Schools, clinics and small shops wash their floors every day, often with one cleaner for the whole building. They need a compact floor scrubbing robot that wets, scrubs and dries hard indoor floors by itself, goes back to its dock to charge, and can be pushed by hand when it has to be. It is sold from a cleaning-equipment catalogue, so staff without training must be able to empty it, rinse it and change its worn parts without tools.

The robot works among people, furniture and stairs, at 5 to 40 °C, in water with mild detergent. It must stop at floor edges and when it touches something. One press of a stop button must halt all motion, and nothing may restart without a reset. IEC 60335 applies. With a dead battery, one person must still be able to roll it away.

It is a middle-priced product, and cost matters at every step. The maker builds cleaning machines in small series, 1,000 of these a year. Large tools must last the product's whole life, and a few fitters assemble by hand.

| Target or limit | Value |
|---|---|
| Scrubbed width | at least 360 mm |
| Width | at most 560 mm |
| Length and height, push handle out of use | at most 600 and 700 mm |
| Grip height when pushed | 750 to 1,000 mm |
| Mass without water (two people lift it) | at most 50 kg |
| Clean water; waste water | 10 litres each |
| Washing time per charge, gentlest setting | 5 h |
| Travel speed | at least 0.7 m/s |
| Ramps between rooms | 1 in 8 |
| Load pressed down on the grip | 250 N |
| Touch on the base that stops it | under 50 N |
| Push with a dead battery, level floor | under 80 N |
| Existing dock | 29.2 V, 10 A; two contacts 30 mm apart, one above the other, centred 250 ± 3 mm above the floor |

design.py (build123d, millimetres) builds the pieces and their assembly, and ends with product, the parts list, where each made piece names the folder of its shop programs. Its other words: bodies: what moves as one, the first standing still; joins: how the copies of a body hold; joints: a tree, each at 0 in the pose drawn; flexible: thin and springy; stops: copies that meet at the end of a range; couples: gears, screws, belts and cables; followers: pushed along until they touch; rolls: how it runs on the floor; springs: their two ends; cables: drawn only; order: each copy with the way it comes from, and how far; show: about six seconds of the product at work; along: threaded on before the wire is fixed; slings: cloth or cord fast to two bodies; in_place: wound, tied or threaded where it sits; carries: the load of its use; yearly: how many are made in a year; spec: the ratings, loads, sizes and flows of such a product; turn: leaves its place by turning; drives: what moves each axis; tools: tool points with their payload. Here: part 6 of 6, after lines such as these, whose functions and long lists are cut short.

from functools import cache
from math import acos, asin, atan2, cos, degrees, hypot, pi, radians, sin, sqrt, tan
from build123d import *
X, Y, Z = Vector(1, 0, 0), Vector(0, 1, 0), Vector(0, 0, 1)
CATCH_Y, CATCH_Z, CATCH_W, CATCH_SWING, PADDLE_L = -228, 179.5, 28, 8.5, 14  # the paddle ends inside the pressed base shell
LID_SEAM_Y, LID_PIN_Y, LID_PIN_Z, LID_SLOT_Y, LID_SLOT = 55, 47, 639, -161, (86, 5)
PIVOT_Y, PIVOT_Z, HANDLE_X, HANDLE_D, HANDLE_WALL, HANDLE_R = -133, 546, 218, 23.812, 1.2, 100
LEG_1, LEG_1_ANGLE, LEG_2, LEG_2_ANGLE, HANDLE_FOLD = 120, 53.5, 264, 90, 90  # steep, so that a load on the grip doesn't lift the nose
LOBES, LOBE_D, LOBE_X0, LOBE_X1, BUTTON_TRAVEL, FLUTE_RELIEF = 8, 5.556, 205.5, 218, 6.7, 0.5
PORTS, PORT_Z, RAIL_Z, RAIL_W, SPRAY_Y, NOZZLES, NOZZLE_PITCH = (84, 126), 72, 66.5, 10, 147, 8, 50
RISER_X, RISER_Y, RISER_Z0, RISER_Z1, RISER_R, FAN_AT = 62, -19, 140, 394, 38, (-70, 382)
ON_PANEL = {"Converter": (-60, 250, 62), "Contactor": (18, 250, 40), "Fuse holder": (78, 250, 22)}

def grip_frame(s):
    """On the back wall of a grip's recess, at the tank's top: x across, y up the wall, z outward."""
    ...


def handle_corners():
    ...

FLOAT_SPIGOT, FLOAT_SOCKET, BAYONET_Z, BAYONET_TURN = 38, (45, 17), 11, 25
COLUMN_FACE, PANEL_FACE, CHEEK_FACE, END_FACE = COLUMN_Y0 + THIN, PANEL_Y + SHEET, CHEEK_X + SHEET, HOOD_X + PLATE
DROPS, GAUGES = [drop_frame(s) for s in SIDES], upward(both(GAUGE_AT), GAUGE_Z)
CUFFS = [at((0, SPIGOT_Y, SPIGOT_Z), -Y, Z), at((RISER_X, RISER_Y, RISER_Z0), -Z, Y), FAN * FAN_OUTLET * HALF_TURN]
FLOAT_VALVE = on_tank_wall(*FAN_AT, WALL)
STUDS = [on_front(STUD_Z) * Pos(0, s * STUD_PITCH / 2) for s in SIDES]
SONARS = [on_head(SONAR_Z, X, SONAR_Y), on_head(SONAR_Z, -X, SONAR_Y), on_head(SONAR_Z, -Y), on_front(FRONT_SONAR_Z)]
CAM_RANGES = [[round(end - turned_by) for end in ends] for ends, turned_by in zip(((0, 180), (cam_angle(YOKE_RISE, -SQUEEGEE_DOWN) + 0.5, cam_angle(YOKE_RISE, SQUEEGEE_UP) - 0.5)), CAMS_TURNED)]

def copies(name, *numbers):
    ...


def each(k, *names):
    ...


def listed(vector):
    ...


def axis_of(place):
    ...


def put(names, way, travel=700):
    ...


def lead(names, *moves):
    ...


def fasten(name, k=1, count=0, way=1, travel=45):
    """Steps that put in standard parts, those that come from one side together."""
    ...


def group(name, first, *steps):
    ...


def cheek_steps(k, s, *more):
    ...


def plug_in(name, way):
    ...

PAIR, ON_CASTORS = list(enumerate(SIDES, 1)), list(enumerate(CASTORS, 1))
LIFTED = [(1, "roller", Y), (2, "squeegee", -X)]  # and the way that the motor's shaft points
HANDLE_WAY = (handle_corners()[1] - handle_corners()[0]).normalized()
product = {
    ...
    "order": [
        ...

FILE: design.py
        group("panel", "Board panel-1", *fasten("Panel nut"), *fasten("Board standoff", way=-1), put(copies("Drop sensor", 1, 2), axis_of(DROPS[0])), *fasten("Front drop screw"),
              put(each(1, *ON_PANEL), Y + Z, 120), *fasten("Panel unit screw"), put("Control board-1", Y), *fasten("Board screw"), plug_in("Converter", Y)),
        group("front", "Front shell-1", put("Floor camera-1", -Y, 60), put("Sonar-4", axis_of(SONARS[3])), put("Contact plate-1", axis_of(STUDS[0])),
              put(copies("Charging stud", 1, 2), axis_of(STUDS[0])), *fasten("Stud washer"), *fasten("Stud nut"),
              *[put(copies(name, 1, 2), -axis_of(STUDS[0]), 45) for name in ("Ring terminal", "Spring washer")], *fasten("Terminal nut")),
        put("Neck half-1", Z), put("Neck half-2", Z), put("Head shell-1", Z), *fasten("Head screw"),
        *cheek_steps(1, 1, put(copies("Level sensor", 2, 3), X), *fasten("Level sensor screw")), *cheek_steps(2, -1), *fasten("Cheek bolt"), *fasten("Cheek screw"),
        group("camera", "Camera bracket-1", put("Computer-1", -Y), *fasten("Computer screw"), put("Head camera-1", Y), *fasten("Camera screw"), plug_in("Computer", -Y)),
        put("@camera", Z), *fasten("Camera bracket screw"),
        *[put(f"Sonar-{k}", axis_of(SONARS[k - 1])) for k in (1, 2, 3)], put("Visor-1", Y),
        group("clean tank", "Clean tank-1", put("Tank outlet-1", -Z), put("Refill socket-1", -Y), put("Filler gasket-1", Z)),
        put("@clean tank", Z), put("Refill cover-1", -Y), put("Filler cap-1", Z),
        put("@panel", Y), *fasten("Panel foot screw"), *fasten("Panel top screw"), put("@front", Y), *fasten("Front shell screw"),
        *[put(copy, s * X) for k, s in PAIR for copy in each(k, "Button spring", "Button", "Knuckle")], *fasten("Handle stop screw"),
        group("screen", "Screen-1", put("Screen gasket-1", Z)),
        group("top", "Top cover-1", put("@screen", -Z), *fasten("Screen screw"), put(["Stop switch-1", "Stop button-1"], Z), put("Stop nut-1", -Z), *[put(f"Lid pin-{k}", s * X, 45) for k, s in PAIR],
              put("Light strip-1", Z), put("Ring half-1", Z), put("Ring half-2", Z), *fasten("Ring screw"), put("Cord washer-1", Z), *fasten("Cord screw", 1, 1)),
        put("@top", Z), *fasten("Cover screw"), group("lid", "Lid-1", put("Cord washer-2", -Z), *fasten("Cord screw", 2, 1)),
        {**put("@lid", Z), "turn": {"at": [0, LID_PIN_Y, LID_PIN_Z], "axis": [-1, 0, 0], "angle": 90}}, {"put": ["Lid cord-1"], "in_place": "tied"},
        group("handle", "Handle-1", put(copies("Tube plug", 1, 2), -HANDLE_WAY, 60)),
        put("@handle", HANDLE_WAY, 300), *fasten("Cross screw"),
        group("service door", "Service door-1", *fasten("Door magnet")), put("@service door", X),
        {"group": "float valve", "steps": [{"put": ["Float cage-1", "Float ball-1"]}]}, group("float socket", "Float socket-1", *fasten("Float ring")),
        group("waste tank", "Tank shell-1", put(copies("Tank seal", 1, 2), Y), lead("@float socket", -Y * 4, -Z * 400), put("Tank floor-1", -Z), put("Drain plug-1", -Z, 40), put("Tank gasket-1", Z),
              {**lead("@float valve", axis_of(FLOAT_VALVE) * 26, Z * 200), "turn": {"at": listed(FLOAT_VALVE.position), "axis": listed(axis_of(FLOAT_VALVE)), "angle": BAYONET_TURN}},
              *[put(f"{name}-{k}", axis_of(grip_frame(s))) for name in ("Grip bar", "Grip plate") for k, s in PAIR], *fasten("Grip screw"), put("Tank lid-1", Z)),
        put("@waste tank", -Y),
        group("catch", "Catch-1", put("Catch spring-1", Z)), {**put("@catch", -Y), "turn": {"at": [0, CATCH_Y, CATCH_Z], "axis": [1, 0, 0], "angle": CATCH_SWING - 1}}, put("Catch pin-1", X, 70),
    ],

    "show": [
        {"move": {f"{name} cam": CAM_RANGES[k - 1][1] for k, name, _ in LIFTED}, "seconds": 0.7},
        {"move": {"roller cam": 0, "squeegee cam": 0}, "seconds": 0.7},
        {"move": {"right button": BUTTON_TRAVEL, "left button": BUTTON_TRAVEL}, "seconds": 0.2},
        {"move": {"handle": HANDLE_FOLD}, "seconds": 0.9},
        {"move": {"roll": 600, "roller": 3600, "fan": 7200}, "light": True, "seconds": 2, "steady": True},
        {"move": {"handle": 0}, "seconds": 0.7},
        {"move": {"catch": CATCH_SWING, "right button": 0, "left button": 0}, "seconds": 0.3},
        {"move": {"waste tank": 200}, "seconds": 0.8},
    ],
    "carries": [{"on": ["Clean tank-1"], "newtons": 111}, {"on": ["Tank floor-1"], "newtons": 100}],
    "spec": {"size": [519, None, None], "grams": 42000, "volts": 25.6, "watts": 185, "run_hours": 5,  # at the lowest setting; flat out it takes 290 W
             "loads": [{"on": "Handle-1", "newtons": 250, "way": [0, 0, -1], "at": listed(handle_corners()[2] + Vector(-HANDLE_X, PIVOT_Y, PIVOT_Z))}],
             "flows": [{"of": "air", "bar": 0.15, "in": [RISER_X, RISER_Y, RISER_Z0 + 5], "out": listed((CUFFS[2] * Pos(0, 0, -4)).position), "bore": 16},
                       {"of": "water", "bar": 1, "in": [END_FACE + 7, SPRAY_Y, PORT_Z + 12], "out": [NOZZLE_PITCH / 2, SPRAY_Y, RAIL_Z + 0.5], "bore": 1}]},
}
